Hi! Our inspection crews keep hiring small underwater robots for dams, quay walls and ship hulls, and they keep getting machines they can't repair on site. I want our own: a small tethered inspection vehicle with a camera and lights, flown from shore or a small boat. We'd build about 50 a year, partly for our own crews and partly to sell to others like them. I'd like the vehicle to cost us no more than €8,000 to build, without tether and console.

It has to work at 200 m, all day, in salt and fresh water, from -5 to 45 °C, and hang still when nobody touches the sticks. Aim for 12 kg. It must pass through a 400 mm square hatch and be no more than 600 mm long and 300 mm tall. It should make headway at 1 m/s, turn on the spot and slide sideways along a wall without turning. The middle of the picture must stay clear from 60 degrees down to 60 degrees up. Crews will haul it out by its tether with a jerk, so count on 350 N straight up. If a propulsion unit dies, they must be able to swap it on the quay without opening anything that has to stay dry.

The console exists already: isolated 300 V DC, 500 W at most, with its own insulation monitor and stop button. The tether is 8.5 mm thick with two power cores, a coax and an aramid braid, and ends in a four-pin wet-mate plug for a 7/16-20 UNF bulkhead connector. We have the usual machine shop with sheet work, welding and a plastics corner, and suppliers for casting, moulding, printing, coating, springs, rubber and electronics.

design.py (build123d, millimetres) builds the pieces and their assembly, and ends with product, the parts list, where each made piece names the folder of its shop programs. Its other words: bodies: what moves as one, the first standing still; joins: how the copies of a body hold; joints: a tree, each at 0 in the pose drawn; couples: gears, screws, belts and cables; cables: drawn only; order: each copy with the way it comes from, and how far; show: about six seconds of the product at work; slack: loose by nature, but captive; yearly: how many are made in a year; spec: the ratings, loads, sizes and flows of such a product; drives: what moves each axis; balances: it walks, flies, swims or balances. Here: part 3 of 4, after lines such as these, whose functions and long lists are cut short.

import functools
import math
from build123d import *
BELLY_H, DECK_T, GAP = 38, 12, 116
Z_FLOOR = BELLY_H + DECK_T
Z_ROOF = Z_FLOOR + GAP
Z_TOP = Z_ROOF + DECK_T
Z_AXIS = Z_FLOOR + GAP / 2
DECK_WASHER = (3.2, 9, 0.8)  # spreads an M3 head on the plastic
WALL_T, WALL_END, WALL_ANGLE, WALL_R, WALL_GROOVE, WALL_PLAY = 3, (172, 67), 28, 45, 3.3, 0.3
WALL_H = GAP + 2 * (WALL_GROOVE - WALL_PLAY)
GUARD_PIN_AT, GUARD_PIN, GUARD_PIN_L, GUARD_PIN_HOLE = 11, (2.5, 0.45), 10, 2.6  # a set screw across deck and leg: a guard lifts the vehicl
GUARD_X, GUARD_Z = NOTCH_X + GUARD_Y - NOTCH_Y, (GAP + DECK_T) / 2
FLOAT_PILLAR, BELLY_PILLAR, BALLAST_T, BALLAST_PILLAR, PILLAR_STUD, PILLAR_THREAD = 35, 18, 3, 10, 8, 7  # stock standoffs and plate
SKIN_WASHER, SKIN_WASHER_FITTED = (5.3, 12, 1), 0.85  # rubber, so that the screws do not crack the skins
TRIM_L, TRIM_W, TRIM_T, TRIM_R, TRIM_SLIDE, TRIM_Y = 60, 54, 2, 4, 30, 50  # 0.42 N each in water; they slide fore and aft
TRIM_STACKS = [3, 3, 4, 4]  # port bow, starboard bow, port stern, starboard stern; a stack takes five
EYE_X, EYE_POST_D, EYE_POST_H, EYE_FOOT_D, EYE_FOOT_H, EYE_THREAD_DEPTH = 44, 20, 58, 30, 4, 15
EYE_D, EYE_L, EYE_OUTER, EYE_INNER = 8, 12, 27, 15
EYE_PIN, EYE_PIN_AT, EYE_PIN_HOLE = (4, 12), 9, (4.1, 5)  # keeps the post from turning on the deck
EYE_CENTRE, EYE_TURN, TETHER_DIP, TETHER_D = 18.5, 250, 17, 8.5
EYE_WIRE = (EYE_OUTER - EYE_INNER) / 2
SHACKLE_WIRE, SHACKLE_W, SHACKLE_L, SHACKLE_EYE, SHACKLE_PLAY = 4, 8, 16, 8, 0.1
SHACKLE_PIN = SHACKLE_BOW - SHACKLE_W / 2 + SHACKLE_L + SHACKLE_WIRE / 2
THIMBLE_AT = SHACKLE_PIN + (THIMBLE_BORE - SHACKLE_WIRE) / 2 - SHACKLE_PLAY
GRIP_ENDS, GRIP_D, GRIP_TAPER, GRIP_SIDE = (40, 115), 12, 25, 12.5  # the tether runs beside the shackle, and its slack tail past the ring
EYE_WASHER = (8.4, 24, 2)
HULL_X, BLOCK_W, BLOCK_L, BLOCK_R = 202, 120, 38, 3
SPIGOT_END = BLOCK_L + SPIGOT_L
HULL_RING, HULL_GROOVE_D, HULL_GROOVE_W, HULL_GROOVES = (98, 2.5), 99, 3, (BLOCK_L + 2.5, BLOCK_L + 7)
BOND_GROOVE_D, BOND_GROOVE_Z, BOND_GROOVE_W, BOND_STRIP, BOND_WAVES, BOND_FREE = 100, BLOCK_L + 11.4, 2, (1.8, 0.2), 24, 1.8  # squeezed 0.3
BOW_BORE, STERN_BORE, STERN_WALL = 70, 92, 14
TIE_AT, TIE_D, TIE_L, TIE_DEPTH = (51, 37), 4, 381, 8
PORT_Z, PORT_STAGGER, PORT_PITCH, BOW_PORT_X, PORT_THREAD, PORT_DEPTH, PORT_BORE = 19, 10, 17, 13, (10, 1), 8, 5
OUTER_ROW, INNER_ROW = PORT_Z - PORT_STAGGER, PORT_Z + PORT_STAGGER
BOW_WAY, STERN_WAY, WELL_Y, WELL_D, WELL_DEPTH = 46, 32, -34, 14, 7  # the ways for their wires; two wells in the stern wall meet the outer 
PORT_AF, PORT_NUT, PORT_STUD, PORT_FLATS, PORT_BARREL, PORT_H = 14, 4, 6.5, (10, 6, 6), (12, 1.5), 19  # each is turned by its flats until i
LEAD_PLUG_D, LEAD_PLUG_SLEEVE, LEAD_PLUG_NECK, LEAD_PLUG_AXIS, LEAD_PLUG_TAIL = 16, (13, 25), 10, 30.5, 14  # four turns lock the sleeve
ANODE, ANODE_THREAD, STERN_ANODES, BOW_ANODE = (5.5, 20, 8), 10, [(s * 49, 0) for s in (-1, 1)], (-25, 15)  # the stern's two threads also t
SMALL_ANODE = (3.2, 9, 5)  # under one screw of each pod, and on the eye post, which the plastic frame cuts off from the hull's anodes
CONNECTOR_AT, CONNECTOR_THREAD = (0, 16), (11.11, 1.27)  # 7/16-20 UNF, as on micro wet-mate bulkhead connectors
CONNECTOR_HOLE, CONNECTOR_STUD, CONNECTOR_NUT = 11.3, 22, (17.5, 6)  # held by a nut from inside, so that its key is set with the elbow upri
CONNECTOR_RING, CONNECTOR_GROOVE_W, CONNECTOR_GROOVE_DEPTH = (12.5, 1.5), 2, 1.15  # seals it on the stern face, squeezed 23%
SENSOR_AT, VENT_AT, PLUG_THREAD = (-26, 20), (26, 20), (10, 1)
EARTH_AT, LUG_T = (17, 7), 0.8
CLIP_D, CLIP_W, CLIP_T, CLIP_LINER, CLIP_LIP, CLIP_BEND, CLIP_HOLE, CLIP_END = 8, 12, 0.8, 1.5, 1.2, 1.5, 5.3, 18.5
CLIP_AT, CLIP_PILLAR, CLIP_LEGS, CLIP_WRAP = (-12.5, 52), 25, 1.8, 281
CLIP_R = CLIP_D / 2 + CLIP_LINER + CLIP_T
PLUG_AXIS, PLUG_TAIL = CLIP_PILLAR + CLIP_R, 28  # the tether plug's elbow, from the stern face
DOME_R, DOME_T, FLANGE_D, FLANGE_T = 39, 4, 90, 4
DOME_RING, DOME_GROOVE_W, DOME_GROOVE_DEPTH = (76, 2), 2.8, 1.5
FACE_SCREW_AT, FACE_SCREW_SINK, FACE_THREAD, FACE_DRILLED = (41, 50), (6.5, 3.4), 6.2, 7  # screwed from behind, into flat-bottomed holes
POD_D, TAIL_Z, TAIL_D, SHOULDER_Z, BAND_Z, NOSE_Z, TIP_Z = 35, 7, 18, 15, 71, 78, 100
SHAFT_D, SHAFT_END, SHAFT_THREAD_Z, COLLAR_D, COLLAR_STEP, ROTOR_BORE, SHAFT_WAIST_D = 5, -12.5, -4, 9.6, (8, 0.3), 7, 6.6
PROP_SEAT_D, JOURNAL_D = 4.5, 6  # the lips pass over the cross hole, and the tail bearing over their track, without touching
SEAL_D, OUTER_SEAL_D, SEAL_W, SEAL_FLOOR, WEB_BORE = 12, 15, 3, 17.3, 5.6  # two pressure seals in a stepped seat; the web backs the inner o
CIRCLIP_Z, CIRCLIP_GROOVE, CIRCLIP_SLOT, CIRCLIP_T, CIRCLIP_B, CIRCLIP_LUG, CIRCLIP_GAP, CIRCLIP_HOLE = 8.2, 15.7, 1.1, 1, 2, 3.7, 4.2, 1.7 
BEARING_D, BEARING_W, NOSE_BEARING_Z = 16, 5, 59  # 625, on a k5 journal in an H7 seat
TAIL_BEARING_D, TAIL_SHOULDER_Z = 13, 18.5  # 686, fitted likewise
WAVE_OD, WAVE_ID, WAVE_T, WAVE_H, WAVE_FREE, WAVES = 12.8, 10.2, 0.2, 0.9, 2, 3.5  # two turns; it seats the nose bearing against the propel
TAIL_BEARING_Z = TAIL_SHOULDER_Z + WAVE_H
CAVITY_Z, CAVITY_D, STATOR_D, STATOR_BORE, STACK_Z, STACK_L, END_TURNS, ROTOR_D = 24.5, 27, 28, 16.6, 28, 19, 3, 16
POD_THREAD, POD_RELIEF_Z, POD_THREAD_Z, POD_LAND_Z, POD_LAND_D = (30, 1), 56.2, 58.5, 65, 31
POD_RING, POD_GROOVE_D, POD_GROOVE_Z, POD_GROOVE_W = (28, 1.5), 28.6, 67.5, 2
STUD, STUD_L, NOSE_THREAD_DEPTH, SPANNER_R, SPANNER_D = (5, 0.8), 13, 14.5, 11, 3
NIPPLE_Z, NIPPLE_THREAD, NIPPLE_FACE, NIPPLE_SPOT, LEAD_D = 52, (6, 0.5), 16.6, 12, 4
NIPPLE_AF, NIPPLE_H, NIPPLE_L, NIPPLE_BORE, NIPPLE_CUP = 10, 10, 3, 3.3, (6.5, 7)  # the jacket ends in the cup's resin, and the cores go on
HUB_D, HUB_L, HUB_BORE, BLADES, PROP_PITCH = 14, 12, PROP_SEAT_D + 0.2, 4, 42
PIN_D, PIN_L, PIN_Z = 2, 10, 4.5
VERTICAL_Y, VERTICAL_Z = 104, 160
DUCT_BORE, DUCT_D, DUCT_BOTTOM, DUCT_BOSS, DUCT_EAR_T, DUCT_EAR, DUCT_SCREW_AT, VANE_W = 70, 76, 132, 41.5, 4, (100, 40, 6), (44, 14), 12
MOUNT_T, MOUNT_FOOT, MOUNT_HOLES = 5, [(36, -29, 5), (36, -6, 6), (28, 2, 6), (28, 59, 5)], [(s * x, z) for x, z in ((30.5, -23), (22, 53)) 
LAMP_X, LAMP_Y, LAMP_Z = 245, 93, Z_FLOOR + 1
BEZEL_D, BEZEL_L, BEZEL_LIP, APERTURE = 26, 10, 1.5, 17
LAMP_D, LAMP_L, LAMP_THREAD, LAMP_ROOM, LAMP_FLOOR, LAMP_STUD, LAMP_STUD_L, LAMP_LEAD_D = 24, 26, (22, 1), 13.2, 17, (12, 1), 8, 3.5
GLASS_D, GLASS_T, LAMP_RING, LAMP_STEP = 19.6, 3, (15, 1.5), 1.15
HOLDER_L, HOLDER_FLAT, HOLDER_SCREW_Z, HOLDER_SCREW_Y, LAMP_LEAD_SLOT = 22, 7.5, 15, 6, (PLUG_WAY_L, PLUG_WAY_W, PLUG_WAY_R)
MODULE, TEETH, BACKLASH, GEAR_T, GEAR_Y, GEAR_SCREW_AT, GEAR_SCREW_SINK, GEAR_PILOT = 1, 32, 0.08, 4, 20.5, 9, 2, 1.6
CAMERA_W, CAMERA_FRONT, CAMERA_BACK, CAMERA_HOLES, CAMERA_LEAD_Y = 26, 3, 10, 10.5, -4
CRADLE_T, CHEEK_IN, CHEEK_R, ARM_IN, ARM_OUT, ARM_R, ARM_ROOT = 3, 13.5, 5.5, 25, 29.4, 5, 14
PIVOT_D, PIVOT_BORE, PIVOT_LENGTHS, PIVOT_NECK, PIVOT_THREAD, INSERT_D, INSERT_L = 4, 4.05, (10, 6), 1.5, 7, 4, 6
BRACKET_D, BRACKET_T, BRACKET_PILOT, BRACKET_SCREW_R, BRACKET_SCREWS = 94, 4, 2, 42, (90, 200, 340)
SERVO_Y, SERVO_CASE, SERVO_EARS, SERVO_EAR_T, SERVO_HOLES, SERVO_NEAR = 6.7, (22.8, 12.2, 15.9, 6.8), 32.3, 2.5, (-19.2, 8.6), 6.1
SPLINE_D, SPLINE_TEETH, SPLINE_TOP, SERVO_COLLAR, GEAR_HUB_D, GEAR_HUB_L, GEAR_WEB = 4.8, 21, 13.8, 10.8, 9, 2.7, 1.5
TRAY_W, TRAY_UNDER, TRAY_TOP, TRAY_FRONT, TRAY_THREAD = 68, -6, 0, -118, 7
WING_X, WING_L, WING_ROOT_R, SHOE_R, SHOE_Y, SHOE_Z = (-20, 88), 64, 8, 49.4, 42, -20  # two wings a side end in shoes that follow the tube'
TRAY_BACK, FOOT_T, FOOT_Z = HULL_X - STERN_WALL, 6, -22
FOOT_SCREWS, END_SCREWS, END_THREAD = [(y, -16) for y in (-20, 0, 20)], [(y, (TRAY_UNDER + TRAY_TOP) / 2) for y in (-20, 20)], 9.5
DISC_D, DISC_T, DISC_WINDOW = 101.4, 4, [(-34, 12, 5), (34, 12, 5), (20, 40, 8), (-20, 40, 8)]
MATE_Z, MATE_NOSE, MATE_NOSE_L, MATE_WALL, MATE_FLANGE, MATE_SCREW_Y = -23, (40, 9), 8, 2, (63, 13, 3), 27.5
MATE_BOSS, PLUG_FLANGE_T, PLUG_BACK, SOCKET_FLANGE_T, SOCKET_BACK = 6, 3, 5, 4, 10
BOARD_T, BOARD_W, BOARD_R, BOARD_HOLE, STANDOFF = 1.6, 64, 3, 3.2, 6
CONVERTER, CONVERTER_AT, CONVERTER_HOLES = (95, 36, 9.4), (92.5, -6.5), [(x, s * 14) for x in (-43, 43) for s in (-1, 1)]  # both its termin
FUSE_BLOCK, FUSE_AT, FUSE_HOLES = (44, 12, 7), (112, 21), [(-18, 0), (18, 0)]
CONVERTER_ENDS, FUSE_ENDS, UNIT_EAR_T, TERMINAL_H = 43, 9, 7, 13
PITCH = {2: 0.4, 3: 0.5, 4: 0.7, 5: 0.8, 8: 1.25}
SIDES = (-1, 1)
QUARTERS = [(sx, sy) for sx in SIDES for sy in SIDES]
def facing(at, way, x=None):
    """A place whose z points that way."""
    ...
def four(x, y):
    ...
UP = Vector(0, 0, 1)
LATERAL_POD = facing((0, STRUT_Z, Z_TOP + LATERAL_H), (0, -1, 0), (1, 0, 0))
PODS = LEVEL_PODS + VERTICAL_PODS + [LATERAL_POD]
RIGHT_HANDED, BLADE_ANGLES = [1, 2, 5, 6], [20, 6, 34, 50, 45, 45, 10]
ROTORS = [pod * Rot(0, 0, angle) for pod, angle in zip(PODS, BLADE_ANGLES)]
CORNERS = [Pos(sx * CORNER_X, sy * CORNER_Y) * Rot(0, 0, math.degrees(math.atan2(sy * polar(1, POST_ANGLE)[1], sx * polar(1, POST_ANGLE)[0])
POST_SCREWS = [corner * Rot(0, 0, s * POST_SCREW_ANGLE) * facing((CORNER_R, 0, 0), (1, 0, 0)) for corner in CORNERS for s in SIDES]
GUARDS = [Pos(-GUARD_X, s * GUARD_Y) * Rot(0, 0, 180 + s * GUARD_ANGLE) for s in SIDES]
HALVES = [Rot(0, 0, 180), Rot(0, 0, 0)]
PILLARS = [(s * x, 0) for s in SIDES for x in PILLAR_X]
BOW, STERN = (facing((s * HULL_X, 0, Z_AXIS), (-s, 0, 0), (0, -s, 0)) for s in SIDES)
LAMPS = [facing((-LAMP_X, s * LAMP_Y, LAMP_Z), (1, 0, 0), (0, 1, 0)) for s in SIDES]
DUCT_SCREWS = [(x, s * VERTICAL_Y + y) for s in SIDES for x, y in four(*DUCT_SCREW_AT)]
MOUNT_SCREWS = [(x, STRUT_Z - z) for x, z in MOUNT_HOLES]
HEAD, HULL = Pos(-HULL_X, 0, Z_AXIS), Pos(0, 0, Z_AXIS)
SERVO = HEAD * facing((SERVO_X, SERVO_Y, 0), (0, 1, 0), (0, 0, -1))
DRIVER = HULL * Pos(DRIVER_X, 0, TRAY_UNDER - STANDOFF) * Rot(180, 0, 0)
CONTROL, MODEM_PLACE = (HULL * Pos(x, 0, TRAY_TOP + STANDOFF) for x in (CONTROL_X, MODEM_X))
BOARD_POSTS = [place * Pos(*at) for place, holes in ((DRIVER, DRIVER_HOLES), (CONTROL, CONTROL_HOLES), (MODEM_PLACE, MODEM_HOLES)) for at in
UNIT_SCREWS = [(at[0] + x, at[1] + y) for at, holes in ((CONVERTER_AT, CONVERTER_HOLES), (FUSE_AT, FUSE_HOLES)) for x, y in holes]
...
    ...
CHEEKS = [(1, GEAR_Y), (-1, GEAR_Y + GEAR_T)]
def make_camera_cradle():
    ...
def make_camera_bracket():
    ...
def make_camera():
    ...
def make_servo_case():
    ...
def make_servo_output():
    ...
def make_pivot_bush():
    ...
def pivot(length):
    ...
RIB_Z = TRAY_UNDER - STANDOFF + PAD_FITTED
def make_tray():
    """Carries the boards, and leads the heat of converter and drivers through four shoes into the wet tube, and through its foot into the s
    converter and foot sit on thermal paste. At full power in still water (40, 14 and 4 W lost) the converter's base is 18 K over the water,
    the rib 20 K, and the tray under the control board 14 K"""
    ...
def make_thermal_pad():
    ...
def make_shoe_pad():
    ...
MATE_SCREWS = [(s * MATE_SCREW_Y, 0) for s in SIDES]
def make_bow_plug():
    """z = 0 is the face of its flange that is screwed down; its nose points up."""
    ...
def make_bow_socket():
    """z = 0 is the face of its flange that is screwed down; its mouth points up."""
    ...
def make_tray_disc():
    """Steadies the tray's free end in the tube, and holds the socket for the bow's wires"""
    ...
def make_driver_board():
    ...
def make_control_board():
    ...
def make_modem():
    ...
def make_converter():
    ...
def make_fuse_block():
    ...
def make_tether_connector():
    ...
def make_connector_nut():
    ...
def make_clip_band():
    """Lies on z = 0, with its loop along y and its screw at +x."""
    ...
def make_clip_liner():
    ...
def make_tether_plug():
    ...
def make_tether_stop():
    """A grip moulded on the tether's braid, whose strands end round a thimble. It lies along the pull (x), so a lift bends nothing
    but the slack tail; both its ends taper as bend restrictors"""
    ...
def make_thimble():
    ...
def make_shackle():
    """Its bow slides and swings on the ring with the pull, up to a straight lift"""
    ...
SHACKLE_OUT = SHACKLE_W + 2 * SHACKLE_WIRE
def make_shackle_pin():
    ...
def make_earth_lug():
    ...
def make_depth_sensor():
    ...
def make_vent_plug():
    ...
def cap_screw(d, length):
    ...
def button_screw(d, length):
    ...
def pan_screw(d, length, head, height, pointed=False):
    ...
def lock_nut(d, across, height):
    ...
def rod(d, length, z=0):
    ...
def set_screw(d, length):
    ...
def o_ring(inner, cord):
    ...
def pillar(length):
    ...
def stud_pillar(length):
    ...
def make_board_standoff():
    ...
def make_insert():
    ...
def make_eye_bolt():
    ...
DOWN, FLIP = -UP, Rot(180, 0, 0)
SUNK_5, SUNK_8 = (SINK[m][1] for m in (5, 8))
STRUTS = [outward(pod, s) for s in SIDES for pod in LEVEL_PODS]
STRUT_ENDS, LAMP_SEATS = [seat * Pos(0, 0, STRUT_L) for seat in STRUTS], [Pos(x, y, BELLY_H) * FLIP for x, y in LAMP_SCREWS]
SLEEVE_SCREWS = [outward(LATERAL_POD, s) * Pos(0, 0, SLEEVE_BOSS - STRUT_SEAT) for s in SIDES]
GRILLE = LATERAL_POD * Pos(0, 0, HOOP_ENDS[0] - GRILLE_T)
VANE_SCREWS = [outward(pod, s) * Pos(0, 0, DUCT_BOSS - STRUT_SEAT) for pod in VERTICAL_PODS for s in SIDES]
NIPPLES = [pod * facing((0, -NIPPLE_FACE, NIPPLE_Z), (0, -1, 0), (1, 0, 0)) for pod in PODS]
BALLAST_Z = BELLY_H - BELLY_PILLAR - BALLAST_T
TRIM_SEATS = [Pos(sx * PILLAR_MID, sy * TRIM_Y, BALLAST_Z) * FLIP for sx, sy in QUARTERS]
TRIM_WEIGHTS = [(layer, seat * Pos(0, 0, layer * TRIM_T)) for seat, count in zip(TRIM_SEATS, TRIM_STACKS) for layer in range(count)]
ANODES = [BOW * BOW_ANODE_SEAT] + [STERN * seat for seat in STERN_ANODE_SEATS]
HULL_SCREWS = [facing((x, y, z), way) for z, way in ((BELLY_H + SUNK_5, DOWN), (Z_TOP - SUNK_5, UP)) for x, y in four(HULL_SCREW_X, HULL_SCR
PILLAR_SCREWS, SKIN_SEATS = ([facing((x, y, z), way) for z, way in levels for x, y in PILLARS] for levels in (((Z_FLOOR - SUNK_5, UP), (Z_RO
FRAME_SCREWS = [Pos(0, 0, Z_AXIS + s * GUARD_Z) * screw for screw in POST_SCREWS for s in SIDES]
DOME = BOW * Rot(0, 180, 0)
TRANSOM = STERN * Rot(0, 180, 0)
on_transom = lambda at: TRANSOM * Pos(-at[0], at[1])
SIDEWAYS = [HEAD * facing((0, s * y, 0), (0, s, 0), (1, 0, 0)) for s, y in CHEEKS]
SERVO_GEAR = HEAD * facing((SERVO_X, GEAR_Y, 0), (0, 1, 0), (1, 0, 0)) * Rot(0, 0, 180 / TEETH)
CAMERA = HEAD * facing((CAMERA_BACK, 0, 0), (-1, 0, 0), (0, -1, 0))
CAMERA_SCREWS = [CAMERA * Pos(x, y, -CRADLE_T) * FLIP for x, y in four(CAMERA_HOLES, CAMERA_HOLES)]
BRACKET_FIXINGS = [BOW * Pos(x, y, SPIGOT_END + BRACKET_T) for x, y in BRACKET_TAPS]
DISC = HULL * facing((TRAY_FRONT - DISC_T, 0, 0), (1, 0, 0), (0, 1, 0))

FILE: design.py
TRAY_SCREWS, DISC_SCREWS = ([HULL * facing((x, y, z), (-1, 0, 0)) for y, z in holes] for x, holes in ((TRAY_BACK - FOOT_T, FOOT_SCREWS), (TRAY_FRONT - DISC_T, END_SCREWS)))
BOW_PLUG, BOW_SOCKET = BOW * Pos(0, MATE_Z, SPIGOT_END + BRACKET_T + MATE_BOSS), DISC * Pos(0, MATE_Z) * Rot(0, 180, 0)
CLIP, CLIP_FOOT = on_transom((CONNECTOR_AT[0], CLIP_AT[1])) * Pos(0, 0, CLIP_PILLAR), on_transom(CLIP_AT)
EYE_FOOT = Pos(EYE_X, 0, Z_TOP)
EYE = EYE_FOOT * Pos(0, 0, EYE_POST_H) * Rot(0, 0, EYE_TURN)
STRUT_ANODES, VANE_ANODES, TOP_ANODES = [end * Pos(0, 0, DECK_WASHER[2]) for end in STRUT_ENDS[:4]], VANE_SCREWS[1::2], [SLEEVE_SCREWS[1], EYE_FOOT * EYE_ANODE_SEAT]
GRIP = EYE * Pos(0, 0, EYE_CENTRE) * Rot(0, TETHER_DIP, 0)
EYE_FIXING, EARTH = Pos(EYE_X, 0, Z_ROOF + SUNK_8 - EYE_WASHER[2]), STERN * Pos(*EARTH_AT, STERN_WALL)
LEFT_HANDED = [k for k in range(len(PODS)) if k not in RIGHT_HANDED]
# The leads of the seven thrusters and the two lamps, seen from above: the corners of each from its plug, whose tail points at the first, to where it comes down into the belly.
INNER_LANE, MIDDLE_LANE, OUTER_LANE = (HULL_X - z for z in (INNER_ROW, PORT_Z, OUTER_ROW))
LEAD_RUNS = [*[[(sx * INNER_LANE, sy * 76), (sx * 112, sy * 72)] for sx, sy in QUARTERS], *[[(OUTER_LANE, s * 94), (72, s * 94)] for s in SIDES], [(MIDDLE_LANE, -26), (MIDDLE_LANE, -85), (84, -80)],
             *[[(LAMP_L + HOLDER_L + 13 - LAMP_X, s * LAMP_Y)] for s in SIDES]]
LEAD_DROPS = [run[-1] for run in LEAD_RUNS]
LEAD_PLUGS = [facing(seat.position, DOWN, Vector(*run[0], Z_FLOOR) - seat.position) for seat, run in zip(PORTS, LEAD_RUNS)]


def copies(shape, places):
    return [place * shape for place in places]


def along(places, *heights):
    return [place * Pos(0, 0, z) for place in places for z in heights]


if __name__ == "__main__":
    assembly = Compound(children=[
        Pos(0, 0, BELLY_H) * make_lower_deck(),  # Lower deck-1
        Pos(0, 0, Z_ROOF) * make_upper_deck(),  # Upper deck-1
        *copies(make_corner_post(), along(CORNERS, Z_AXIS)),  # Corner post
        *copies(pan_screw(3.5, 19, 6.6, 2.9, True), FRAME_SCREWS),  # Post screw
        *copies(make_side_wall(), along(HALVES, Z_AXIS - WALL_H / 2 - WALL_PLAY)),  # Side wall
        *copies(make_guard(), along(GUARDS, Z_AXIS)),  # Guard
        *copies(set_screw(GUARD_PIN[0], GUARD_PIN_L), [facing((x, y, Z_AXIS + s * (GUARD_Z + GUARD_PIN_L / 2)), s * UP) for x, y in GUARD_PINS for s in SIDES]),  # Guard pin, nylon patch
        *copies(make_float_skin(), along(HALVES, Z_TOP)),  # Float skin
        *copies(make_float_core(), along(HALVES, Z_TOP)),  # Float core
        *copies(make_belly(), [half * Pos(0, 0, BELLY_H) * FLIP for half in HALVES]),  # Belly
        *copies(make_ballast(), along(HALVES, BALLAST_Z)),  # Ballast
        *copies(make_trim_weight(), [place for _, place in TRIM_WEIGHTS]),  # Trim weight
        *copies(button_screw(5, 16), [seat * Pos(0, 0, count * TRIM_T) for seat, count in zip(TRIM_SEATS, TRIM_STACKS)]),  # Trim screw, nylon patch
        *copies(pillar(BELLY_PILLAR), [Pos(x, y, BALLAST_Z + BALLAST_T) for x, y in PILLARS]),  # Belly standoff
        *copies(stud_pillar(BALLAST_PILLAR), [Pos(x, y, BALLAST_Z) for x, y in PILLARS]),  # Ballast standoff, nylon patch
        *copies(pillar(FLOAT_PILLAR), [Pos(x, y, Z_TOP) for x, y in PILLARS]),  # Float standoff
        *copies(button_screw(5, 16), HULL_SCREWS),  # Hull screw, thread lock
        *copies(button_screw(5, 16), PILLAR_SCREWS + along(SKIN_SEATS[4:], SKIN_WASHER_FITTED)),  # Standoff screw, nylon patch
        *copies(button_screw(5, 8), along(SKIN_SEATS[:4], SKIN_WASHER_FITTED)),  # Belly screw, nylon patch
        *copies(sleeve(*SKIN_WASHER), SKIN_SEATS),  # Skin washer
        EYE_FOOT * make_eye_post(),  # Eye post-1
        EYE_FOOT * Pos(EYE_PIN_AT, 0, SUNK_8 - DECK_T) * rod(*EYE_PIN),  # Eye post pin-1
        EYE_FIXING * sleeve(*EYE_WASHER),  # Eye post washer-1
        EYE_FIXING * FLIP * button_screw(8, 20),  # Eye post screw, thread lock-1
        EYE * make_eye_bolt(),  # Eye bolt, thread lock-1
        GRIP * make_tether_stop(),  # Tether stop-1
        GRIP * facing((THIMBLE_AT, 0, 0), (0, 1, 0)) * make_thimble(),  # Tether thimble-1
        GRIP * make_shackle(),  # Tether shackle-1
        GRIP * facing((SHACKLE_PIN, SHACKLE_OUT / 2, 0), (0, 1, 0), (1, 0, 0)) * make_shackle_pin(),  # Shackle pin, thread lock-1
        BOW * make_bow_block(),  # Bow block-1
        STERN * make_stern_block(),  # Stern block-1
        BOW * Pos(0, 0, BLOCK_L) * make_hull_tube(),  # Hull tube-1
        *copies(o_ring(*HULL_RING), along((BOW, STERN), *[z + HULL_GROOVE_W / 2 for z in HULL_GROOVES])),  # Hull O-ring
        *copies(make_bonding_spring(), along((BOW, STERN), BOND_GROOVE_Z + BOND_GROOVE_W / 2)),  # Bonding spring
        *copies(rod(TIE_D, TIE_L, -TIE_L), [BOW * Pos(x, y, BLOCK_L - TIE_DEPTH) * FLIP for x, y in four(*TIE_AT)]),  # Tie rod, thread lock
        *copies(lock_nut(TIE_D, 7, 5), [TRANSOM * Pos(x, y) for x, y in four(*TIE_AT)]),  # Tie rod nut
        DOME * Pos(0, 0, DOME_RING[1] / 2 - DOME_GROOVE_DEPTH - 0.25) * o_ring(*DOME_RING),  # Dome O-ring-1
        DOME * make_dome(),  # Dome-1
        DOME * Pos(0, 0, FLANGE_T) * make_dome_gasket(),  # Dome gasket-1
        DOME * make_face_plate(),  # Face plate-1
        *copies(cap_screw(3, 40), [BOW * Pos(x, y, BLOCK_L - FACE_SCREW_SINK[1]) for x, y in four(*FACE_SCREW_AT)]),  # Face screw, thread lock
        *copies(make_lead_connector(), LEAD_PLUGS),  # Lead connector
        *copies(make_lead_plug(), LEAD_PLUGS),  # Lead plug
        *copies(sleeve(*ANODE), ANODES),  # Anode
        *copies(button_screw(5, 16), along(ANODES, ANODE[2])),  # Anode screw
        *copies(sleeve(*SMALL_ANODE), STRUT_ANODES + VANE_ANODES + TOP_ANODES),  # Small anode
        *copies(cap_screw(3, 16), along(TOP_ANODES, SMALL_ANODE[2])),  # Small anode screw, thread lock
        on_transom(CONNECTOR_AT) * make_tether_connector(),  # Tether connector-1
        on_transom(CONNECTOR_AT) * Pos(0, 0, CONNECTOR_GROOVE_DEPTH / 2) * o_ring(*CONNECTOR_RING),  # Connector O-ring-1
        on_transom(CONNECTOR_AT) * make_tether_plug(),  # Tether plug-1
        STERN * Pos(*CONNECTOR_AT, STERN_WALL) * make_connector_nut(),  # Connector nut, thread lock-1
        CLIP_FOOT * FLIP * stud_pillar(CLIP_PILLAR),  # Clip standoff, thread lock-1
        CLIP * make_clip_band(),  # Tether clip-1
        CLIP * make_clip_liner(),  # Tether clip liner-1
        CLIP_FOOT * Pos(0, 0, CLIP_PILLAR + CLIP_LEGS) * button_screw(5, 8),  # Clip screw, nylon patch-1
        on_transom(SENSOR_AT) * make_depth_sensor(),  # Depth sensor-1
        on_transom(VENT_AT) * make_vent_plug(),  # Vent plug-1
        EARTH * make_earth_lug(),  # Earth lug-1
        EARTH * Pos(0, 0, LUG_T) * cap_screw(4, 8),  # Earth screw-1
        *copies(make_pod(), PODS),  # Pod
        *copies(make_pod_cap(), PODS),  # Pod cap
        *copies(make_pod_nose(), PODS),  # Pod nose

        *copies(o_ring(*POD_RING), along(PODS, POD_GROOVE_Z + POD_GROOVE_W / 2)),  # Pod O-ring
        *copies(make_pod_nipple(), NIPPLES),  # Pod cable gland
        *copies(make_stator(), PODS),  # Motor stator
        *copies(make_rotor(), along(ROTORS, STACK_Z)),  # Motor rotor
        *copies(make_shaft(), ROTORS),  # Shaft
        *copies(sleeve(SHAFT_D, 8.5, BEARING_W), along(ROTORS, NOSE_BEARING_Z)),  # Bearing inner ring
        *copies(outer_ring(9.1, BEARING_D), along(PODS, NOSE_BEARING_Z)),  # Bearing outer ring
        *copies(sleeve(JOURNAL_D, 8.2, BEARING_W), along(ROTORS, TAIL_BEARING_Z)),  # Tail bearing inner ring
        *copies(outer_ring(8.6, TAIL_BEARING_D), along(PODS, TAIL_BEARING_Z)),  # Tail bearing outer ring
        *copies(make_wave_washer(), along(PODS, TAIL_SHOULDER_Z)),  # Wave washer
        *copies(shaft_seal(SEAL_D), along(PODS, SEAL_FLOOR - SEAL_W)),  # Inner shaft seal
        *copies(make_seal_ring(), along(PODS, SEAL_RING_Z)),  # Seal ring
        *copies(shaft_seal(OUTER_SEAL_D), along(PODS, SEAL_RING_Z - SEAL_W)),  # Outer shaft seal
        *copies(make_circlip(), along(PODS, CIRCLIP_Z)),  # Seal circlip
        *copies(rod(PIN_D, PIN_L), [rotor * facing((-PIN_L / 2, 0, PIN_Z), (1, 0, 0)) for rotor in ROTORS]),  # Drive pin
        *copies(make_right_propeller(), [ROTORS[k] for k in RIGHT_HANDED]),  # Right propeller
        *copies(make_left_propeller(), [ROTORS[k] for k in LEFT_HANDED]),  # Left propeller
        *copies(lock_nut(4, 7, 5), [rotor * Pos(0, 0, -HUB_L / 2) * FLIP for rotor in ROTORS]),  # Propeller nut
        *copies(make_strut(), STRUTS),  # Strut
        *copies(sleeve(*DECK_WASHER), STRUT_ENDS + LAMP_SEATS),  # Deck washer
        *copies(cap_screw(3, 60), along(STRUT_ANODES, SMALL_ANODE[2])),  # Long strut screw, thread lock
        *copies(cap_screw(3, 55), along(STRUT_ENDS[4:], DECK_WASHER[2])),  # Strut screw, thread lock
        LATERAL_POD * make_lateral_mount(),  # Lateral mount-1
        GRILLE * make_lateral_grille(),  # Lateral grille-1
        *copies(pan_screw(2.9, 9.5, 5.5, 2.4, True), [GRILLE * Pos(*at) * FLIP for at in HOOP_EARS]),  # Grille screw
        *copies(make_duct(), [Pos(0, s * VERTICAL_Y, Z_ROOF) for s in SIDES]),  # Duct
        *copies(cap_screw(3, 30), VANE_SCREWS[::2]),  # Pod screw, thread lock
        *copies(cap_screw(3, 35), along(VANE_ANODES, SMALL_ANODE[2])),  # Long pod screw, thread lock
        *copies(pan_screw(3.5, 13, 6.6, 2.9, True), [Pos(x, y, Z_ROOF - DUCT_EAR_T) * FLIP for x, y in DUCT_SCREWS] + [Pos(x, y, Z_TOP + MOUNT_T) for x, y in MOUNT_SCREWS]),  # Duct screw
        *copies(make_lamp_body(), LAMPS),  # Lamp body
        *copies(make_lamp_bezel(), LAMPS),  # Lamp bezel
        *copies(make_lamp_holder(), along(LAMPS, LAMP_L)),  # Lamp holder
        *copies(make_lamp_glass(), along(LAMPS, BEZEL_LIP)),  # Lamp glass
        *copies(o_ring(*LAMP_RING), along(LAMPS, GLASS_BACK + LAMP_STEP / 2)),  # Lamp O-ring
        *copies(make_lamp_led(), LAMPS),  # Lamp LED
        *copies(make_lamp_potting(), along(LAMPS, LAMP_CUP_Z)),  # Lamp potting
        *copies(cap_screw(3, 12), along(LAMP_SEATS, DECK_WASHER[2]) + SLEEVE_SCREWS[:1]),  # Holder screw, thread lock
        *copies(cap_screw(3, 12), BRACKET_FIXINGS + [HULL * Pos(x, y, TRAY_TOP + UNIT_EAR_T) for x, y in UNIT_SCREWS]),  # Fixing screw
        HEAD * make_camera_bracket(),  # Camera bracket-1
        *copies(make_pivot_bush(), [HEAD * facing((0, s * ARM_OUT, 0), (0, s, 0)) for s, _ in CHEEKS]),  # Pivot bush
        HEAD * make_camera_cradle(),  # Camera cradle-1
        CAMERA * make_camera(),  # Camera-1
        *copies(pan_screw(2, 6, 4, 1.6), CAMERA_SCREWS + [SERVO_GEAR * Pos(0, 0, GEAR_WEB)]),  # Small screw
        *copies(make_insert(), SIDEWAYS),  # Pivot insert
        SIDEWAYS[0] * pivot(PIVOT_LENGTHS[0]),  # Long pivot, thread lock-1
        SIDEWAYS[1] * pivot(PIVOT_LENGTHS[1]),  # Short pivot, thread lock-1
        SIDEWAYS[0] * make_tilt_gear(),  # Tilt gear-1
        SIDEWAYS[0] * Pos(GEAR_SCREW_AT, 0, GEAR_T - GEAR_SCREW_SINK) * pan_screw(2, 8, 3.8, 1.6, True),  # Gear screw-1
        SERVO_GEAR * make_servo_gear(),  # Servo gear-1
        SERVO * make_servo_case(),  # Servo case-1
        SERVO * make_servo_output(),  # Servo output-1
        *copies(pan_screw(2, 8, 3.8, 1.6, True), [SERVO * Pos(x, 0) * FLIP for x in SERVO_HOLES]),  # Servo screw
        HULL * make_tray(),  # Tray-1
        HULL * Pos(0, 0, RIB_Z) * make_thermal_pad(),  # Thermal pad-1
        *copies(make_shoe_pad(), [HULL * Pos(x, 0) * half for x in WING_X for half in HALVES]),  # Shoe pad
        DISC * make_tray_disc(),  # Tray disc-1
        *copies(cap_screw(4, 12), TRAY_SCREWS),  # Tray screw
        *copies(cap_screw(3, 12), DISC_SCREWS),  # Disc screw
        BOW_PLUG * make_bow_plug(),  # Bow plug-1
        *copies(pan_screw(2.9, 9.5, 5.5, 2.4, True), [BOW_PLUG * Pos(*at, PLUG_FLANGE_T) for at in MATE_SCREWS]),  # Plug screw
        BOW_SOCKET * make_bow_socket(),  # Bow socket-1
        *copies(pan_screw(3, 8, 5.6, 2.4), [BOW_SOCKET * Pos(*at, -DISC_T) * FLIP for at in MATE_SCREWS]),  # Socket screw
        HULL * Pos(*CONVERTER_AT, TRAY_TOP) * make_converter(),  # Converter-1
        HULL * Pos(*FUSE_AT, TRAY_TOP) * make_fuse_block(),  # Fuse block-1
        DRIVER * make_driver_board(),  # Driver board-1
        CONTROL * make_control_board(),  # Control board-1
        MODEM_PLACE * make_modem(),  # Tether modem-1
        *copies(make_board_standoff(), BOARD_POSTS),  # Board standoff
        *copies(pan_screw(3, 5, 5.6, 2.4), along(BOARD_POSTS, BOARD_T)),  # Board screw
    ])


# ---------------------------------------------------------------- The product
def made(folder, material, finish, *threads):
    return {"folder": folder, "material": material, "finish": finish} | ({"threads": list(threads)} if threads else {})


def bought(name, material, finish, grams=None, *threads):
    return {"bought": name, "material": material, "finish": finish} | ({"grams": grams} if grams else {}) | ({"threads": list(threads)} if threads else {})


def thread(male, size, start, end, at=(0, 0)):
    return {"male": male, "d": size[0], "pitch": size[1], "from": [*at, start], "to": [*at, end]}


def names(piece, *numbers):
    return [f"{piece}-{n}" for n in numbers]


def upto(piece, last, first=1):
    return names(piece, *range(first, last + 1))


def point(place, x=0, y=0, z=0):
    return [round(v, 2) for v in (place * Pos(x, y, z)).position]


def way(place, x=0, y=0, z=1):
    return [round(v, 5) for v in (place * Pos(x, y, z)).position - place.position]


ALU, STEEL, ACETAL = "aluminium 6061-T6", "stainless steel 316", "acetal (POM)"
WHITE, YELLOW, YELLOW_COAT, BLACK, BLACK_COAT, BRIGHT = "#e9eef0 plastic", "#e6cf45 plastic", "#e0c52e paint", "#17181a plastic", "#141517 anodised", "stainless steel"
a4 = lambda name: bought(name, STEEL, BRIGHT)
nitrile = lambda size: bought(f"ORING {size[0]}x{size[1]}", "rubber NBR", "black rubber")
MOTOR = "frameless brushless motor 28 x 25, 24 V, 60 W, 0.11 N m, sensorless"
TILT_SERVO = "hobby servo micro 13 g, metal gears, 0.18 N m, with potentiometer"
SHAFT_SEAL = "rotary pressure seal 5 x {} x 3, filled PTFE lip in an FKM case, 25 bar, packed with marine grease"
TETHER_CLIP = "P-clip 8 mm, band 12 wide, rubber-lined stainless A4, M5"
CABLE_GRIP = "moulded polyurethane cable grip for an 8.5 tether, on its aramid braid, with an offset stainless thimble, 2 kN"
BLIND_MATE = "blind-mate {}, 24 ways, 8.5 A, crimp contacts, floats 1.5 each way"
M2, M3, M5 = ((d, PITCH[d]) for d in (2, 3, 5))

PIECES = {
    "Lower deck": made("lower_deck", "PP", WHITE),  # decks, posts and walls are of a grade stabilised against sunlight
    "Upper deck": made("upper_deck", "PP", WHITE),
    "Corner post": made("corner_post", "PP", WHITE),
    "Side wall": made("side_wall", "PP", WHITE),
    "Guard": made("guard", STEEL, BRIGHT),  # guards and shafts are of cold-drawn bar
    "Float skin": made("float_skin", "ASA", YELLOW),
    "Float core": made("float_core", "foam", "#d9c98f plastic"),  # the subsea grade, 250 kg/m3 and 0.49 kg a core
    "Belly": made("belly", "ASA", YELLOW),
    "Ballast": made("ballast", STEEL, BRIGHT),
    "Trim weight": made("trim_weight", STEEL, BRIGHT),
    "Eye post": made("eye_post", ALU, BLACK_COAT),
    "Bow block": made("bow_block", ALU, BLACK_COAT, *[thread(False, (TIE_D, PITCH[TIE_D]), BLOCK_L, BLOCK_L - TIE_DEPTH - 1, at) for at in four(*TIE_AT)]),
    "Stern block": made("stern_block", ALU, BLACK_COAT),
    "Hull tube": made("hull_tube", ALU, BLACK_COAT),
    "Face plate": made("face_plate", ALU, "#7d8585 anodised"),
    "Dome gasket": made("dome_gasket", "rubber EPDM", "black rubber"),
    "Pod": made("pod", ALU, YELLOW_COAT, thread(False, POD_THREAD, POD_LAND_Z, POD_THREAD_Z)),
    "Pod cap": made("pod_cap", ALU, BLACK_COAT, thread(True, POD_THREAD, POD_THREAD_Z, CAP_RELIEF[1]), thread(True, STUD, NOSE_Z + STUD_L, NOSE_Z + STUD_RELIEF[2])),
    "Pod nose": made("pod_nose", ACETAL, YELLOW, thread(False, STUD, NOSE_Z, NOSE_Z + NOSE_THREAD_DEPTH)),
    "Shaft": made("shaft", STEEL, "chrome"),  # where the lips run: ground to 4.95, hard chromed (65 HRC) to 5.02, and polished to 5.00 and Ra 0.2
    "Seal ring": made("seal_ring", STEEL, BRIGHT),
    "Right propeller": made("right_propeller", "PA12", BLACK),
    "Left propeller": made("left_propeller", "PA12", BLACK),
    "Strut": made("strut", ALU, BLACK_COAT),
    "Lateral mount": made("lateral_mount", "PA12", BLACK),
    "Lateral grille": made("lateral_grille", STEEL, BRIGHT),
    "Duct": made("duct", "PA12", BLACK),
    "Lamp body": made("lamp_body", ALU, YELLOW_COAT, thread(True, LAMP_THREAD, GLASS_BACK + LAMP_STEP, LAMP_RELIEFS[0][1]), thread(True, LAMP_STUD, LAMP_L + LAMP_STUD_L, LAMP_L + LAMP_RELIEFS[1][2])),
    "Lamp bezel": made("lamp_bezel", ALU, "#8d8f86 anodised", thread(False, LAMP_THREAD, BEZEL_L, BEZEL_RELIEF[1] + BEZEL_RELIEF[2])),
    "Lamp holder": made("lamp_holder", ALU, BLACK_COAT, thread(False, LAMP_STUD, 0, HOLDER_THREAD)),
    "Camera bracket": made("camera_bracket", "PA12", BLACK),
    "Camera cradle": made("camera_cradle", "PA12", BLACK),
    "Tilt gear": made("tilt_gear", ACETAL, BLACK),
    "Servo gear": made("servo_gear", ACETAL, BLACK),
    "Tray": made("tray", ALU, "aluminium"),
    "Tray disc": made("tray_disc", "PP", WHITE),
    "Driver board": made("driver_board", "FR4", "green"),
    "Control board": made("control_board", "FR4", "green"),
    "Dome": bought("flanged optical dome port 78 x 4, acrylic, 300 m", "acrylic", "clear", 48),
    "Motor stator": bought(MOTOR, "electrical steel and copper", "copper", 58),
    "Motor rotor": bought(MOTOR, "steel and NdFeB magnets", "blackened steel", 23),
    "Bearing inner ring": {"bought": "BEARING 625"},
    "Bearing outer ring": {"bought": "BEARING 625"},
    "Tail bearing inner ring": {"bought": "BEARING 686"},
    "Tail bearing outer ring": {"bought": "BEARING 686"},
    "Wave washer": bought(f"wave spring washer for bearing 686, crest to crest, {WAVE_OD} x {WAVE_ID} x {WAVE_T}, 2 turns of {WAVES} waves, {WAVE_FREE} free, 36 N at {WAVE_H}", "spring steel", "bright steel", 0.14) | {"flexible": True},
    "Inner shaft seal": bought(SHAFT_SEAL.format(SEAL_D), "PTFE and FKM rubber", "black rubber", 0.5),
    "Outer shaft seal": bought(SHAFT_SEAL.format(OUTER_SEAL_D), "PTFE and FKM rubber", "black rubber", 0.7),
    "Seal circlip": bought("bore circlip DIN 472 15 x 1, groove 15.7 x 1.1, stainless A4", STEEL, BRIGHT, 0.57),
    "Pod cable gland": bought("potted cable gland M6 x 0.5, 10 across flats, hard anodised aluminium, with O-ring, 300 m", ALU, "#7d8585 anodised", 1.5, thread(True, NIPPLE_THREAD, 0, -NIPPLE_L)),
    "Lead connector": bought("subsea bulkhead connector, keyed, 3 pins, 48 V 10 A, adjustable M10 x 1 stud with lock nut and O-ring, 300 m", STEEL, BRIGHT, 16, thread(True, PORT_THREAD, 0, -PORT_STUD), thread(True, PORT_BARREL, PORT_H, LEAD_PLUG_SLEEVE[0])),
    "Lead plug": bought("subsea elbow plug, keyed, 3 pins, 48 V 10 A, with locking sleeve, mated dry", ACETAL, BLACK, 6, thread(False, PORT_BARREL, LEAD_PLUG_SLEEVE[0], PORT_H)),
    "Anode": bought("zinc button anode 20 x 8, hole 5.5, MIL-A-18001", "zinc", "zinc", 16.6),  # about a year in sea water
    "Small anode": bought("zinc anode 9 x 5, cast on a stainless sleeve for M3, MIL-A-18001", "zinc", "zinc", 2),  # 1.3 Ah: 6,500 hours at 0.2 mA
    "Bonding spring": bought("radial wave spring for earth bonding, open ring 100, strip 1.8 x 0.2, tin-plated beryllium copper", "beryllium copper", "tin", 1) | {"flexible": True},
    "Tether connector": bought("wet-mate bulkhead connector, 4 pins, 600 V 10 A, 7/16-20 UNF with O-ring", STEEL, BRIGHT, 40, thread(True, CONNECTOR_THREAD, 0, -CONNECTOR_STUD), thread(True, (15.5, 1.5), 18, 7)),
    "Connector nut, thread lock": bought("hexagon nut 7/16-20 UNF, thin, stainless A4", STEEL, BRIGHT, 8, thread(False, CONNECTOR_THREAD, 0, CONNECTOR_NUT[1])),
    "Tether clip": bought(TETHER_CLIP, STEEL, BRIGHT, 4.9),
    "Tether clip liner": bought(TETHER_CLIP, "rubber EPDM", "black rubber", 0.9),
    "Tether plug": bought("wet-mate elbow plug, 4 pins, 600 V 10 A, with locking sleeve", ACETAL, BLACK, 22, thread(False, (15.5, 1.5), 6, 18)),
    "Tether stop": bought(CABLE_GRIP, "TPU", "black rubber", 5),
    "Tether thimble": bought(CABLE_GRIP, STEEL, BRIGHT, 2.4),
    "Tether shackle": bought("D shackle 4 mm, 8 x 16 inside, 120 kg, stainless A4", STEEL, BRIGHT, 6,
                             {"male": False, "d": SHACKLE_WIRE, "pitch": PITCH[SHACKLE_WIRE], "from": [SHACKLE_PIN, -SHACKLE_W / 2, 0], "to": [SHACKLE_PIN, -SHACKLE_OUT / 2, 0]}),
    "Shackle pin, thread lock": bought("screw pin M4 x 16 for a D shackle, stainless A4", STEEL, BRIGHT, 2.7, thread(True, (SHACKLE_WIRE, PITCH[SHACKLE_WIRE]), SHACKLE_WIRE + 1 - SHACKLE_OUT, -SHACKLE_OUT)),
    "Thermal pad": bought("soft silicone thermal pad 1.5 mm, 5 W/m K, adhesive on one face", "silicone", "#8e97a3 rubber", 18),
    "Shoe pad": bought("soft silicone thermal pad 2 mm, 3 W/m K, adhesive on one face and a slip film on the other", "silicone", "#8e97a3 rubber", 7),
    "Bow plug": bought(BLIND_MATE.format("plug"), "PBT-GF30 V0", BLACK, 10),
    "Bow socket": bought(BLIND_MATE.format("socket"), "PBT-GF30 V0", BLACK, 13, *[thread(False, M3, 0, SOCKET_FLANGE_T, at) for at in MATE_SCREWS]),
    "Earth lug": bought("bare ring terminal M4, 16 x 8, for 1 mm2, tinned copper", "copper", "tin", 1),
    "Eye post washer": bought("large washer ISO 7093 M8, 8.4 x 24 x 2, stainless A4", STEEL, BRIGHT, 6),
    "Deck washer": bought("large washer ISO 7093 M3, 3.2 x 9 x 0.8, stainless A4", STEEL, BRIGHT, 0.35),
    "Skin washer": bought("rubber washer 5.3 x 12 x 1, EPDM", "rubber EPDM", "black rubber", 0.1),
    "Lamp potting": bought("polyurethane potting compound", "TPU", "black rubber", 0.6),
    "Depth sensor": bought("pressure sensor 30 bar, I2C, 3.3 V, M10 x 1 with O-ring", STEEL, BRIGHT, 14, thread(True, PLUG_THREAD, 0, -12)),
    "Vent plug": bought("vacuum test plug M10 x 1 with O-ring", STEEL, BRIGHT, 7, thread(True, PLUG_THREAD, 0, -8)),
    "Lamp glass": bought("borosilicate window 19.6 x 3", "glass", "clear", 2),
    "Lamp LED": bought("LED module 24 V 5 W, white, with regulator, thermal cut-back and reflector", "aluminium", "chrome", 3),
    "Camera": bought("full-HD network board camera 26 x 26, M12 lens, 12 V 2 W, serial pass-through", "FR4 and glass", BLACK, 22, *[thread(False, M2, 0, 4.5, at) for at in four(CAMERA_HOLES, CAMERA_HOLES)]),
    "Servo case": bought(TILT_SERVO, "PA6-GF30", BLACK, 12.7),
    "Servo output": bought(TILT_SERVO, "brass", "brass", 0.7, thread(False, M2, SPLINE_TOP, SPLINE_TOP - 5.5)),
    "Long pivot, thread lock": bought("shoulder screw 4 x 10, M3, 12.9", "alloy steel 12.9", "blackened steel", 2.1, thread(True, M3, -PIVOT_NECK, -PIVOT_THREAD)),
    "Short pivot, thread lock": bought("shoulder screw 4 x 6, M3, 12.9", "alloy steel 12.9", "blackened steel", 1.7, thread(True, M3, -PIVOT_NECK, -PIVOT_THREAD)),
    "Pivot bush": bought("flanged plain bush 4 x 5.5 x 4, flange 9.5, plastic", "filled pa6 with solid lubricant", "dark grey plastic", 0.12),
    "Pivot insert": {"bought": f"INSERT M3x{INSERT_L}"},
    "Converter": bought("isolated DC/DC converter, 200 to 420 V in, 24 V 25 A out, chassis mount, with input filter", "aluminium", "aluminium", 130),
    "Fuse block": bought("covered fuse holder with fuse 3.15 A 400 V DC", "PBT-GF30 V0", BLACK, 10),
    "Tether modem": bought("Ethernet-over-coax modem module, 3.3 V 2 W", "FR4", "#1d4f8c plastic", 18),
    "Eye bolt, thread lock": bought("forged collar eye bolt M8 x 12, ring 27 x 15, 120 kg, stainless A4", STEEL, BRIGHT, 30, thread(True, (EYE_D, PITCH[EYE_D]), 0, -EYE_L)),
    "Belly standoff": bought(f"hexagon standoff M5 x {BELLY_PILLAR}, female-female, stainless A4", STEEL, BRIGHT, 5.5, thread(False, M5, 0, BELLY_PILLAR)),
    **{name: bought(f"hexagon standoff M5 x {length} + {PILLAR_STUD}, male-female, stainless A4", STEEL, BRIGHT, grams, thread(False, M5, -length, PILLAR_THREAD - length), thread(True, M5, PILLAR_STUD, 0))
       for name, length, grams in (("Ballast standoff, nylon patch", BALLAST_PILLAR, 4.5), ("Clip standoff, thread lock", CLIP_PILLAR, 11))},
    "Float standoff": bought(f"hexagon standoff M5 x {FLOAT_PILLAR}, female-female, stainless A4", STEEL, BRIGHT, 11, thread(False, M5, 0, FLOAT_PILLAR)),
    "Board standoff": bought("hexagon standoff M3 x 6 + 6, male-female, brass", "brass", "brass", 1.3, thread(False, M3, 0, -4.5), thread(True, M3, -STANDOFF, -2 * STANDOFF)),
    "Hull O-ring": nitrile(HULL_RING), "Dome O-ring": nitrile(DOME_RING), "Pod O-ring": nitrile(POD_RING), "Lamp O-ring": nitrile(LAMP_RING), "Connector O-ring": nitrile(CONNECTOR_RING),
    "Post screw": bought("TAPPING 3.5x19", STEEL, "blackened steel"), "Duct screw": a4("TAPPING 3.5x13"), "Servo screw": a4("TAPPING 2x8"), "Gear screw": a4("TAPPING 2x8"),
    "Grille screw": a4("TAPPING 2.9x9.5"), "Plug screw": a4("TAPPING 2.9x9.5"), "Socket screw": a4("ISO7045 M3x8"), "Guard pin, nylon patch": a4(f"ISO4026 M{GUARD_PIN[0]}x{GUARD_PIN_L}"),
    "Trim screw, nylon patch": a4("ISO7380 M5x16"), "Anode screw": a4("ISO7380 M5x16"), "Belly screw, nylon patch": a4("ISO7380 M5x8"), "Clip screw, nylon patch": a4("ISO7380 M5x8"),
    "Hull screw, thread lock": a4("ISO7380 M5x16"), "Standoff screw, nylon patch": a4("ISO7380 M5x16"), "Eye post screw, thread lock": a4("ISO7380 M8x20"), "Earth screw": a4("ISO4762 M4x8"),
    # what is screwed into aluminium under water is set in a sealing thread lock, which keeps the sea out of the thread
    "Strut screw, thread lock": a4("ISO4762 M3x55"), "Pod screw, thread lock": a4("ISO4762 M3x30"), "Holder screw, thread lock": a4("ISO4762 M3x12"), "Face screw, thread lock": a4("ISO4762 M3x40"),
    "Long strut screw, thread lock": a4("ISO4762 M3x60"), "Long pod screw, thread lock": a4("ISO4762 M3x35"), "Small anode screw, thread lock": a4("ISO4762 M3x16"),
    "Fixing screw": a4("ISO4762 M3x12"), "Tray screw": a4("ISO4762 M4x12"), "Disc screw": a4("ISO4762 M3x12"), "Small screw": a4("ISO7045 M2x6"), "Board screw": a4("ISO7045 M3x5"),
    "Tie rod, thread lock": a4(f"ROD M{TIE_D}x{TIE_L}"), "Tie rod nut": a4(f"ISO10511 M{TIE_D}"), "Propeller nut": a4("ISO10511 M4"), "Drive pin": a4(f"ISO2338 {PIN_D}x{PIN_L}"),
    "Eye post pin": a4("ISO2338 {}x{}".format(*EYE_PIN)),
}


def propeller_of(k):
    return f"Right propeller-{RIGHT_HANDED.index(k) + 1}" if k in RIGHT_HANDED else f"Left propeller-{LEFT_HANDED.index(k) + 1}"


def put(what, come=None, travel=40):
    return {"put": [what] if isinstance(what, str) else what} | ({"from": list(come), "travel": travel} if come else {})


def group(name, *steps):
    return {"group": name, "steps": list(steps)}


def thruster_steps(k):
    n, pod = k + 1, PODS[k]
    nose, tail = way(pod), way(pod, z=-1)
    bearing = lambda name: [f"{name} inner ring-{n}", f"{name} outer ring-{n}"]
    mount = [put("Lateral mount-1", tail, 80), put("Holder screw, thread lock-5", BELOW, 20), put("Small anode-7", ABOVE, 10), put("Small anode screw, thread lock-1", ABOVE, 20)] if pod is LATERAL_POD else []
    guard = [put("Lateral grille-1", tail, 10), put(upto("Grille screw", 2), tail, 15)] if mount else []
    return [
        group(f"rotor {n}", put(f"Shaft-{n}"), put(f"Motor rotor-{n}", nose), put(bearing("Tail bearing"), tail), put(bearing("Bearing"), nose, 10)),
        group(f"cap {n}", put(f"Pod cap-{n}"), put(f"Pod O-ring-{n}", tail, 15)),
        group(f"thruster {n}", put(f"Pod-{n}"), put(f"Motor stator-{n}", nose, 50), put(f"Pod cable gland-{n}", way(NIPPLES[k]), 10), put(f"Wave washer-{n}", nose, 60), put(f"@rotor {n}", nose, 90),
              put(f"@cap {n}", nose, 20), put(f"Pod nose-{n}", nose, 15), put(f"Inner shaft seal-{n}", tail), put(f"Seal ring-{n}", tail), put(f"Outer shaft seal-{n}", tail), put(f"Seal circlip-{n}", tail),
              put(f"Drive pin-{n}", way(ROTORS[k], 1, 0, 0), 25), *mount, put(propeller_of(k), tail, 25), put(f"Propeller nut-{n}", tail, 10), *guard)]


AFT, FORE, ABOVE, BELOW, PORT, STARBOARD = (1, 0, 0), (-1, 0, 0), (0, 0, 1), (0, 0, -1), (0, -1, 0), (0, 1, 0)

ORDER = [
    *[step for k in range(len(PODS)) for step in thruster_steps(k)],
    # a lamp's holder is slid on its lead before the lead is potted
    *[group(f"lamp {n}", put(f"Lamp body-{n}"), put(f"Lamp potting-{n}") | {"in_place": "poured"}, put(f"Lamp LED-{n}", FORE, 20), put(f"Lamp O-ring-{n}", FORE, 10), put(f"Lamp glass-{n}", FORE, 10),
            put(f"Lamp bezel-{n}", FORE, 15), put(f"Lamp holder-{n}", AFT, 15)) for n in (1, 2)],
    group("servo", put(["Servo case-1", "Servo output-1"]), put("Servo gear-1", STARBOARD, 10), put("Small screw-5", STARBOARD, 15)),
    group("cradle", put("Camera cradle-1"), put("Pivot insert-1", STARBOARD, 10), put("Pivot insert-2", PORT, 10), put("Camera-1", FORE, 25), put(upto("Small screw", 4), AFT, 15), put("Tilt gear-1", STARBOARD, 10), put("Gear screw-1", STARBOARD, 15)),
    group("camera head", put("Camera bracket-1"), put("@servo", FORE, 65), put(upto("Servo screw", 2), PORT), put("@cradle", FORE, 30), put("Pivot bush-1", STARBOARD, 10), put("Pivot bush-2", PORT, 10),
          put("Long pivot, thread lock-1", STARBOARD, 25), put("Short pivot, thread lock-1", PORT, 25)),
    # each connector is aimed and locked, and its tails are threaded through the block, before their contacts go into the housings
    group("bow", put("Bow block-1"), put(names("Lead connector", 1, 2, 8, 9), BELOW, 15), put(upto("Hull O-ring", 2), AFT, 20), put("Bonding spring-1", AFT, 10),
          put("@camera head", AFT, 80), put(upto("Fixing screw", 3), AFT, 20), put("Bow plug-1", AFT, 20), put(upto("Plug screw", 2), AFT, 20),
          put("Dome O-ring-1", FORE, 25), put("Dome-1", FORE, 30), put("Dome gasket-1", FORE), put("Face plate-1", FORE, 45), put(upto("Face screw, thread lock", 4), AFT, 60), put(upto("Tie rod, thread lock", 4), AFT, 35)),
    group("tray", put("Tray-1"), put("Converter-1", ABOVE), put("Fuse block-1", ABOVE), put(upto("Fixing screw", 9, 4), ABOVE), put(upto("Board standoff", 18, 11), ABOVE),
          put("Control board-1", ABOVE), put("Tether modem-1", ABOVE), put(upto("Board screw", 18, 11), ABOVE), put(names("Shoe pad", 1, 3), PORT, 10), put(names("Shoe pad", 2, 4), STARBOARD, 10)),
    group("disc", put("Tray disc-1"), put("Bow socket-1", FORE, 20), put(upto("Socket screw", 2), AFT, 15)),
    # with the tray screwed on, the converter is wired from above and the XT60 plugged from the side; every socket is plugged before the tube goes over them
    group("stern", put("Stern block-1"), put(upto("Lead connector", 7, 3), BELOW, 15), put("Connector O-ring-1", AFT, 10), put("Tether connector-1", AFT, 30), put("Connector nut, thread lock-1", FORE, 45), put("Depth sensor-1", AFT, 20),
          put("Earth lug-1", FORE, 45), put("Earth screw-1", FORE, 55), put(upto("Hull O-ring", 4, 3), FORE, 20), put("Bonding spring-2", FORE, 10),
          put("@tray", FORE, 50), put(upto("Tray screw", 3), FORE, 50), put("Thermal pad-1", BELOW, 15), put(upto("Board standoff", 10), BELOW, 15), {"put": ["Driver board-1"], "path": [[0, 0, -5], [-5, 0, 0], [0, 0, -40]]}, put(upto("Board screw", 10), BELOW, 15),
          put("@disc", FORE, 15), put(upto("Disc screw", 2), FORE, 20), put("Hull tube-1", FORE, 300)),
    group("hull", put("@stern"), put("@bow", FORE, 380), put(upto("Tie rod nut", 4), AFT, 20), put("Vent plug-1", AFT, 20), put("Clip standoff, thread lock-1", AFT, 15),
          put("Anode-1", STARBOARD, 10), put("Anode screw-1", STARBOARD, 20), put(upto("Anode", 3, 2), AFT, 10), put(upto("Anode screw", 3, 2), AFT, 20)),
    *[group(f"duct {n}", put(f"Duct-{n}"), put(f"@thruster {n + 4}", BELOW, 60), put(f"Pod screw, thread lock-{n}", AFT), put(f"Small anode-{n + 4}", FORE, 10), put(f"Long pod screw, thread lock-{n}", FORE)) for n in (1, 2)],
    group("upper deck", put("Upper deck-1"), put("@duct 1", BELOW, 20), put("@duct 2", BELOW, 20), put(upto("Duct screw", 8), BELOW, 20), put("Eye post-1", ABOVE, 20), put("Eye post pin-1", BELOW, 20),
          put("Eye post washer-1", BELOW), put("Eye post screw, thread lock-1", BELOW), put("Small anode-8", PORT, 10), put("Small anode screw, thread lock-2", PORT, 20),
          put("@thruster 7", ABOVE, 70), put(upto("Duct screw", 12, 9), ABOVE, 70), put(upto("Float standoff", 4), ABOVE), put(upto("Standoff screw, nylon patch", 8, 5), BELOW)),
    put("Lower deck-1"), put(upto("Belly standoff", 4), BELOW, 10), put(upto("Standoff screw, nylon patch", 4), ABOVE),
    put("@lamp 1", ABOVE), put("@lamp 2", ABOVE), put(upto("Deck washer", 12, 9), BELOW, 10), put(upto("Holder screw, thread lock", 4), BELOW, 20),
    put("@hull", ABOVE), put(upto("Hull screw, thread lock", 4), BELOW, 20), put(upto("Side wall", 2), ABOVE, 130),
    put(upto("Strut", 4), ABOVE, 130), *[put(f"@thruster {n}", ABOVE, 100) for n in (1, 2, 3, 4)], put(upto("Deck washer", 4), BELOW, 10), put(upto("Small anode", 4), BELOW, 10), put(upto("Long strut screw, thread lock", 4), BELOW, 65),
    put("@upper deck", ABOVE, 120), put(upto("Hull screw, thread lock", 8, 5), ABOVE, 25), put(upto("Strut", 8, 5), ABOVE, 60), put(upto("Deck washer", 8, 5), ABOVE, 10), put(upto("Strut screw, thread lock", 4), ABOVE, 60),
    *[put(f"Corner post-{k + 1}", way(corner, 1, 0, 0), 25) for k, corner in enumerate(CORNERS)],

    *[put(names("Post screw", 2 * k + 1, 2 * k + 2), way(screw), 25) for k, screw in enumerate(POST_SCREWS)],
    *[put(f"Guard-{k + 1}", way(guard, 1, 0, 0), 20) for k, guard in enumerate(GUARDS)], put(names("Guard pin, nylon patch", 1, 3), BELOW, 15), put(names("Guard pin, nylon patch", 2, 4), ABOVE, 15),
    *[step for n in (1, 2) for step in (group(f"float {n}", put(f"Float skin-{n}"), put(f"Float core-{n}", BELOW, 60)), put(f"@float {n}", ABOVE, 70))], put(upto("Skin washer", 8, 5), ABOVE, 25), put(upto("Standoff screw, nylon patch", 12, 9), ABOVE, 25),
    # each lead, with its plug on, is passed down into the belly as its thruster or lamp is fitted
    put(upto("Lead plug", 9), BELOW, 15), put(upto("Ballast", 2), BELOW, 10), put(upto("Ballast standoff, nylon patch", 4), BELOW, 15),
    *[put([f"Trim weight-{n}" for n, (its, _) in enumerate(TRIM_WEIGHTS, 1) if its == layer], BELOW, 15) for layer in range(max(TRIM_STACKS))], put(upto("Trim screw, nylon patch", 4), BELOW, 20),
    put(upto("Belly", 2), BELOW), put(upto("Skin washer", 4), BELOW, 10), put(upto("Belly screw, nylon patch", 4), BELOW, 25),
    put("Eye bolt, thread lock-1", ABOVE, 20), put("Tether shackle-1", way(GRIP, 0, -1, 0), 30) | {"turn": {"at": point(GRIP, (EYE_OUTER - EYE_WIRE) / 2), "axis": way(GRIP), "angle": 90}},
    put(["Tether stop-1", "Tether thimble-1"], way(GRIP, 0, 0, 1), 30), put("Shackle pin, thread lock-1", way(GRIP, 0, 1, 0), 20), put("Tether plug-1", AFT, 30),
    put(["Tether clip-1", "Tether clip liner-1"], AFT, 15), put("Clip screw, nylon patch-1", AFT, 15),
]


def cable(d, finish, *corners, first="frame"):
    """Straight runs between corners, joined by bends of a little over three diameters."""
    corners, r = [Vector(c) for c in corners], 3.3 * d
    ways = [(b - a).normalized() for a, b in zip(corners, corners[1:])]
    through = [(corners[0], ways[0])]
    for corner, before, after in zip(corners[1:], ways, ways[1:]):
        half = math.radians(before.get_angle(after)) / 2
        for at, heading in ((corner - before * r * math.tan(half), before), (corner + (after - before).normalized() * r * (1 / math.cos(half) - 1), (before + after).normalized()), (corner + after * r * math.tan(half), after)):
            through.append((at, heading))
    through.append((corners[-1], ways[-1]))
    return {"d": d, "finish": finish, "through": [[first if k == 0 else "frame", [round(v, 2) for v in at], [round(v, 3) for v in heading]] for k, (at, heading) in enumerate(through)]}


def free_cable(d, finish, points, start, end):
    """A cable that floats in a fair curve through the points."""
    curve = Edge.make_spline([Vector(p) for p in points], tangents=[Vector(start), Vector(end)])
    return {"d": d, "finish": finish, "through": [["frame", [round(v, 2) for v in curve @ (k / 16)], [round(v, 3) for v in curve % (k / 16)]] for k in range(17)]}


def tether():
    (grip_in, grip_out), pull = (point(GRIP, x, -GRIP_SIDE) for x in GRIP_ENDS), way(GRIP, 1, 0, 0)
    down = [grip_out, (-17, -131, 209), (-38, -164, 190), (-54, -192, 168), (-75, -232, 120), (-98, -261, 65), (-128, -282, 22), (-185, -318, 5), (-242, -358, 5)]
    arch = [point(CLIP, y=CLIP_W / 2 + CLIP_LIP, z=CLIP_R), (232, 0, 190), (214, 8, 243), (184, 20, 268), (150, 33, 280), (112, 44, 283), (76, 44, 277), (47, 28, 266), point(GRIP, 8, -GRIP_SIDE)]
    black, green = free_cable(TETHER_D, "#0d1418 rubber", down, pull, (-0.82, -0.57, 0)), free_cable(TETHER_D, "#a6d15a rubber", arch, ABOVE, pull)
    green["through"].insert(0, ["frame", point(on_transom(CONNECTOR_AT), y=PLUG_TAIL, z=PLUG_AXIS), list(ABOVE)])
    black["through"][:1] = [green["through"][-1], ["tether grip", grip_in, pull], ["tether grip", grip_out, pull]]
    return [black, green]


def pad(place, at, z=BOARD_T):
    return (place * Pos(*at, z)).position


hull = lambda x, y, z: (x, y, Z_AXIS + z)
head = lambda x, y, z: (x - HULL_X, y, Z_AXIS + z)
ORANGE, PHASES, BELLY_RUN, OVER_BALLAST, KEEL_LANE, POWER_LANE = "#c9765c rubber", "#d8b21c rubber", Z_FLOOR - LEAD_PLUG_AXIS, 26, -35, -41
CHANNEL_OF, STERN_LANES = [1, 0, 2, 6, 3, 5, 4], {2: (-16, -22), 3: (-16, 24), 4: (WELL_Y, -14), 5: (WELL_Y, 15), 6: (KEEL_LANE, 5)}  # how high each rises from its connector, and its lane
PLUG_X, SOCKET_X, UPPER_ROW, LOWER_ROW = point(BOW_PLUG, z=-PLUG_BACK)[0], point(BOW_SOCKET, z=-SOCKET_BACK)[0], MATE_Z + 2, MATE_Z - 2
CAMERA_PINS, SERVO_PINS = -8, 0


def to_plug(k):
    """A thruster's lead comes down over the ballast plate, and goes round it."""
    drop, *corners = LEAD_RUNS[k][::-1]
    return [(*drop, OVER_BALLAST if corners else BELLY_RUN), *[(*at, BELLY_RUN) for at in corners], point(LEAD_PLUGS[k], x=LEAD_PLUG_TAIL, z=LEAD_PLUG_AXIS)]
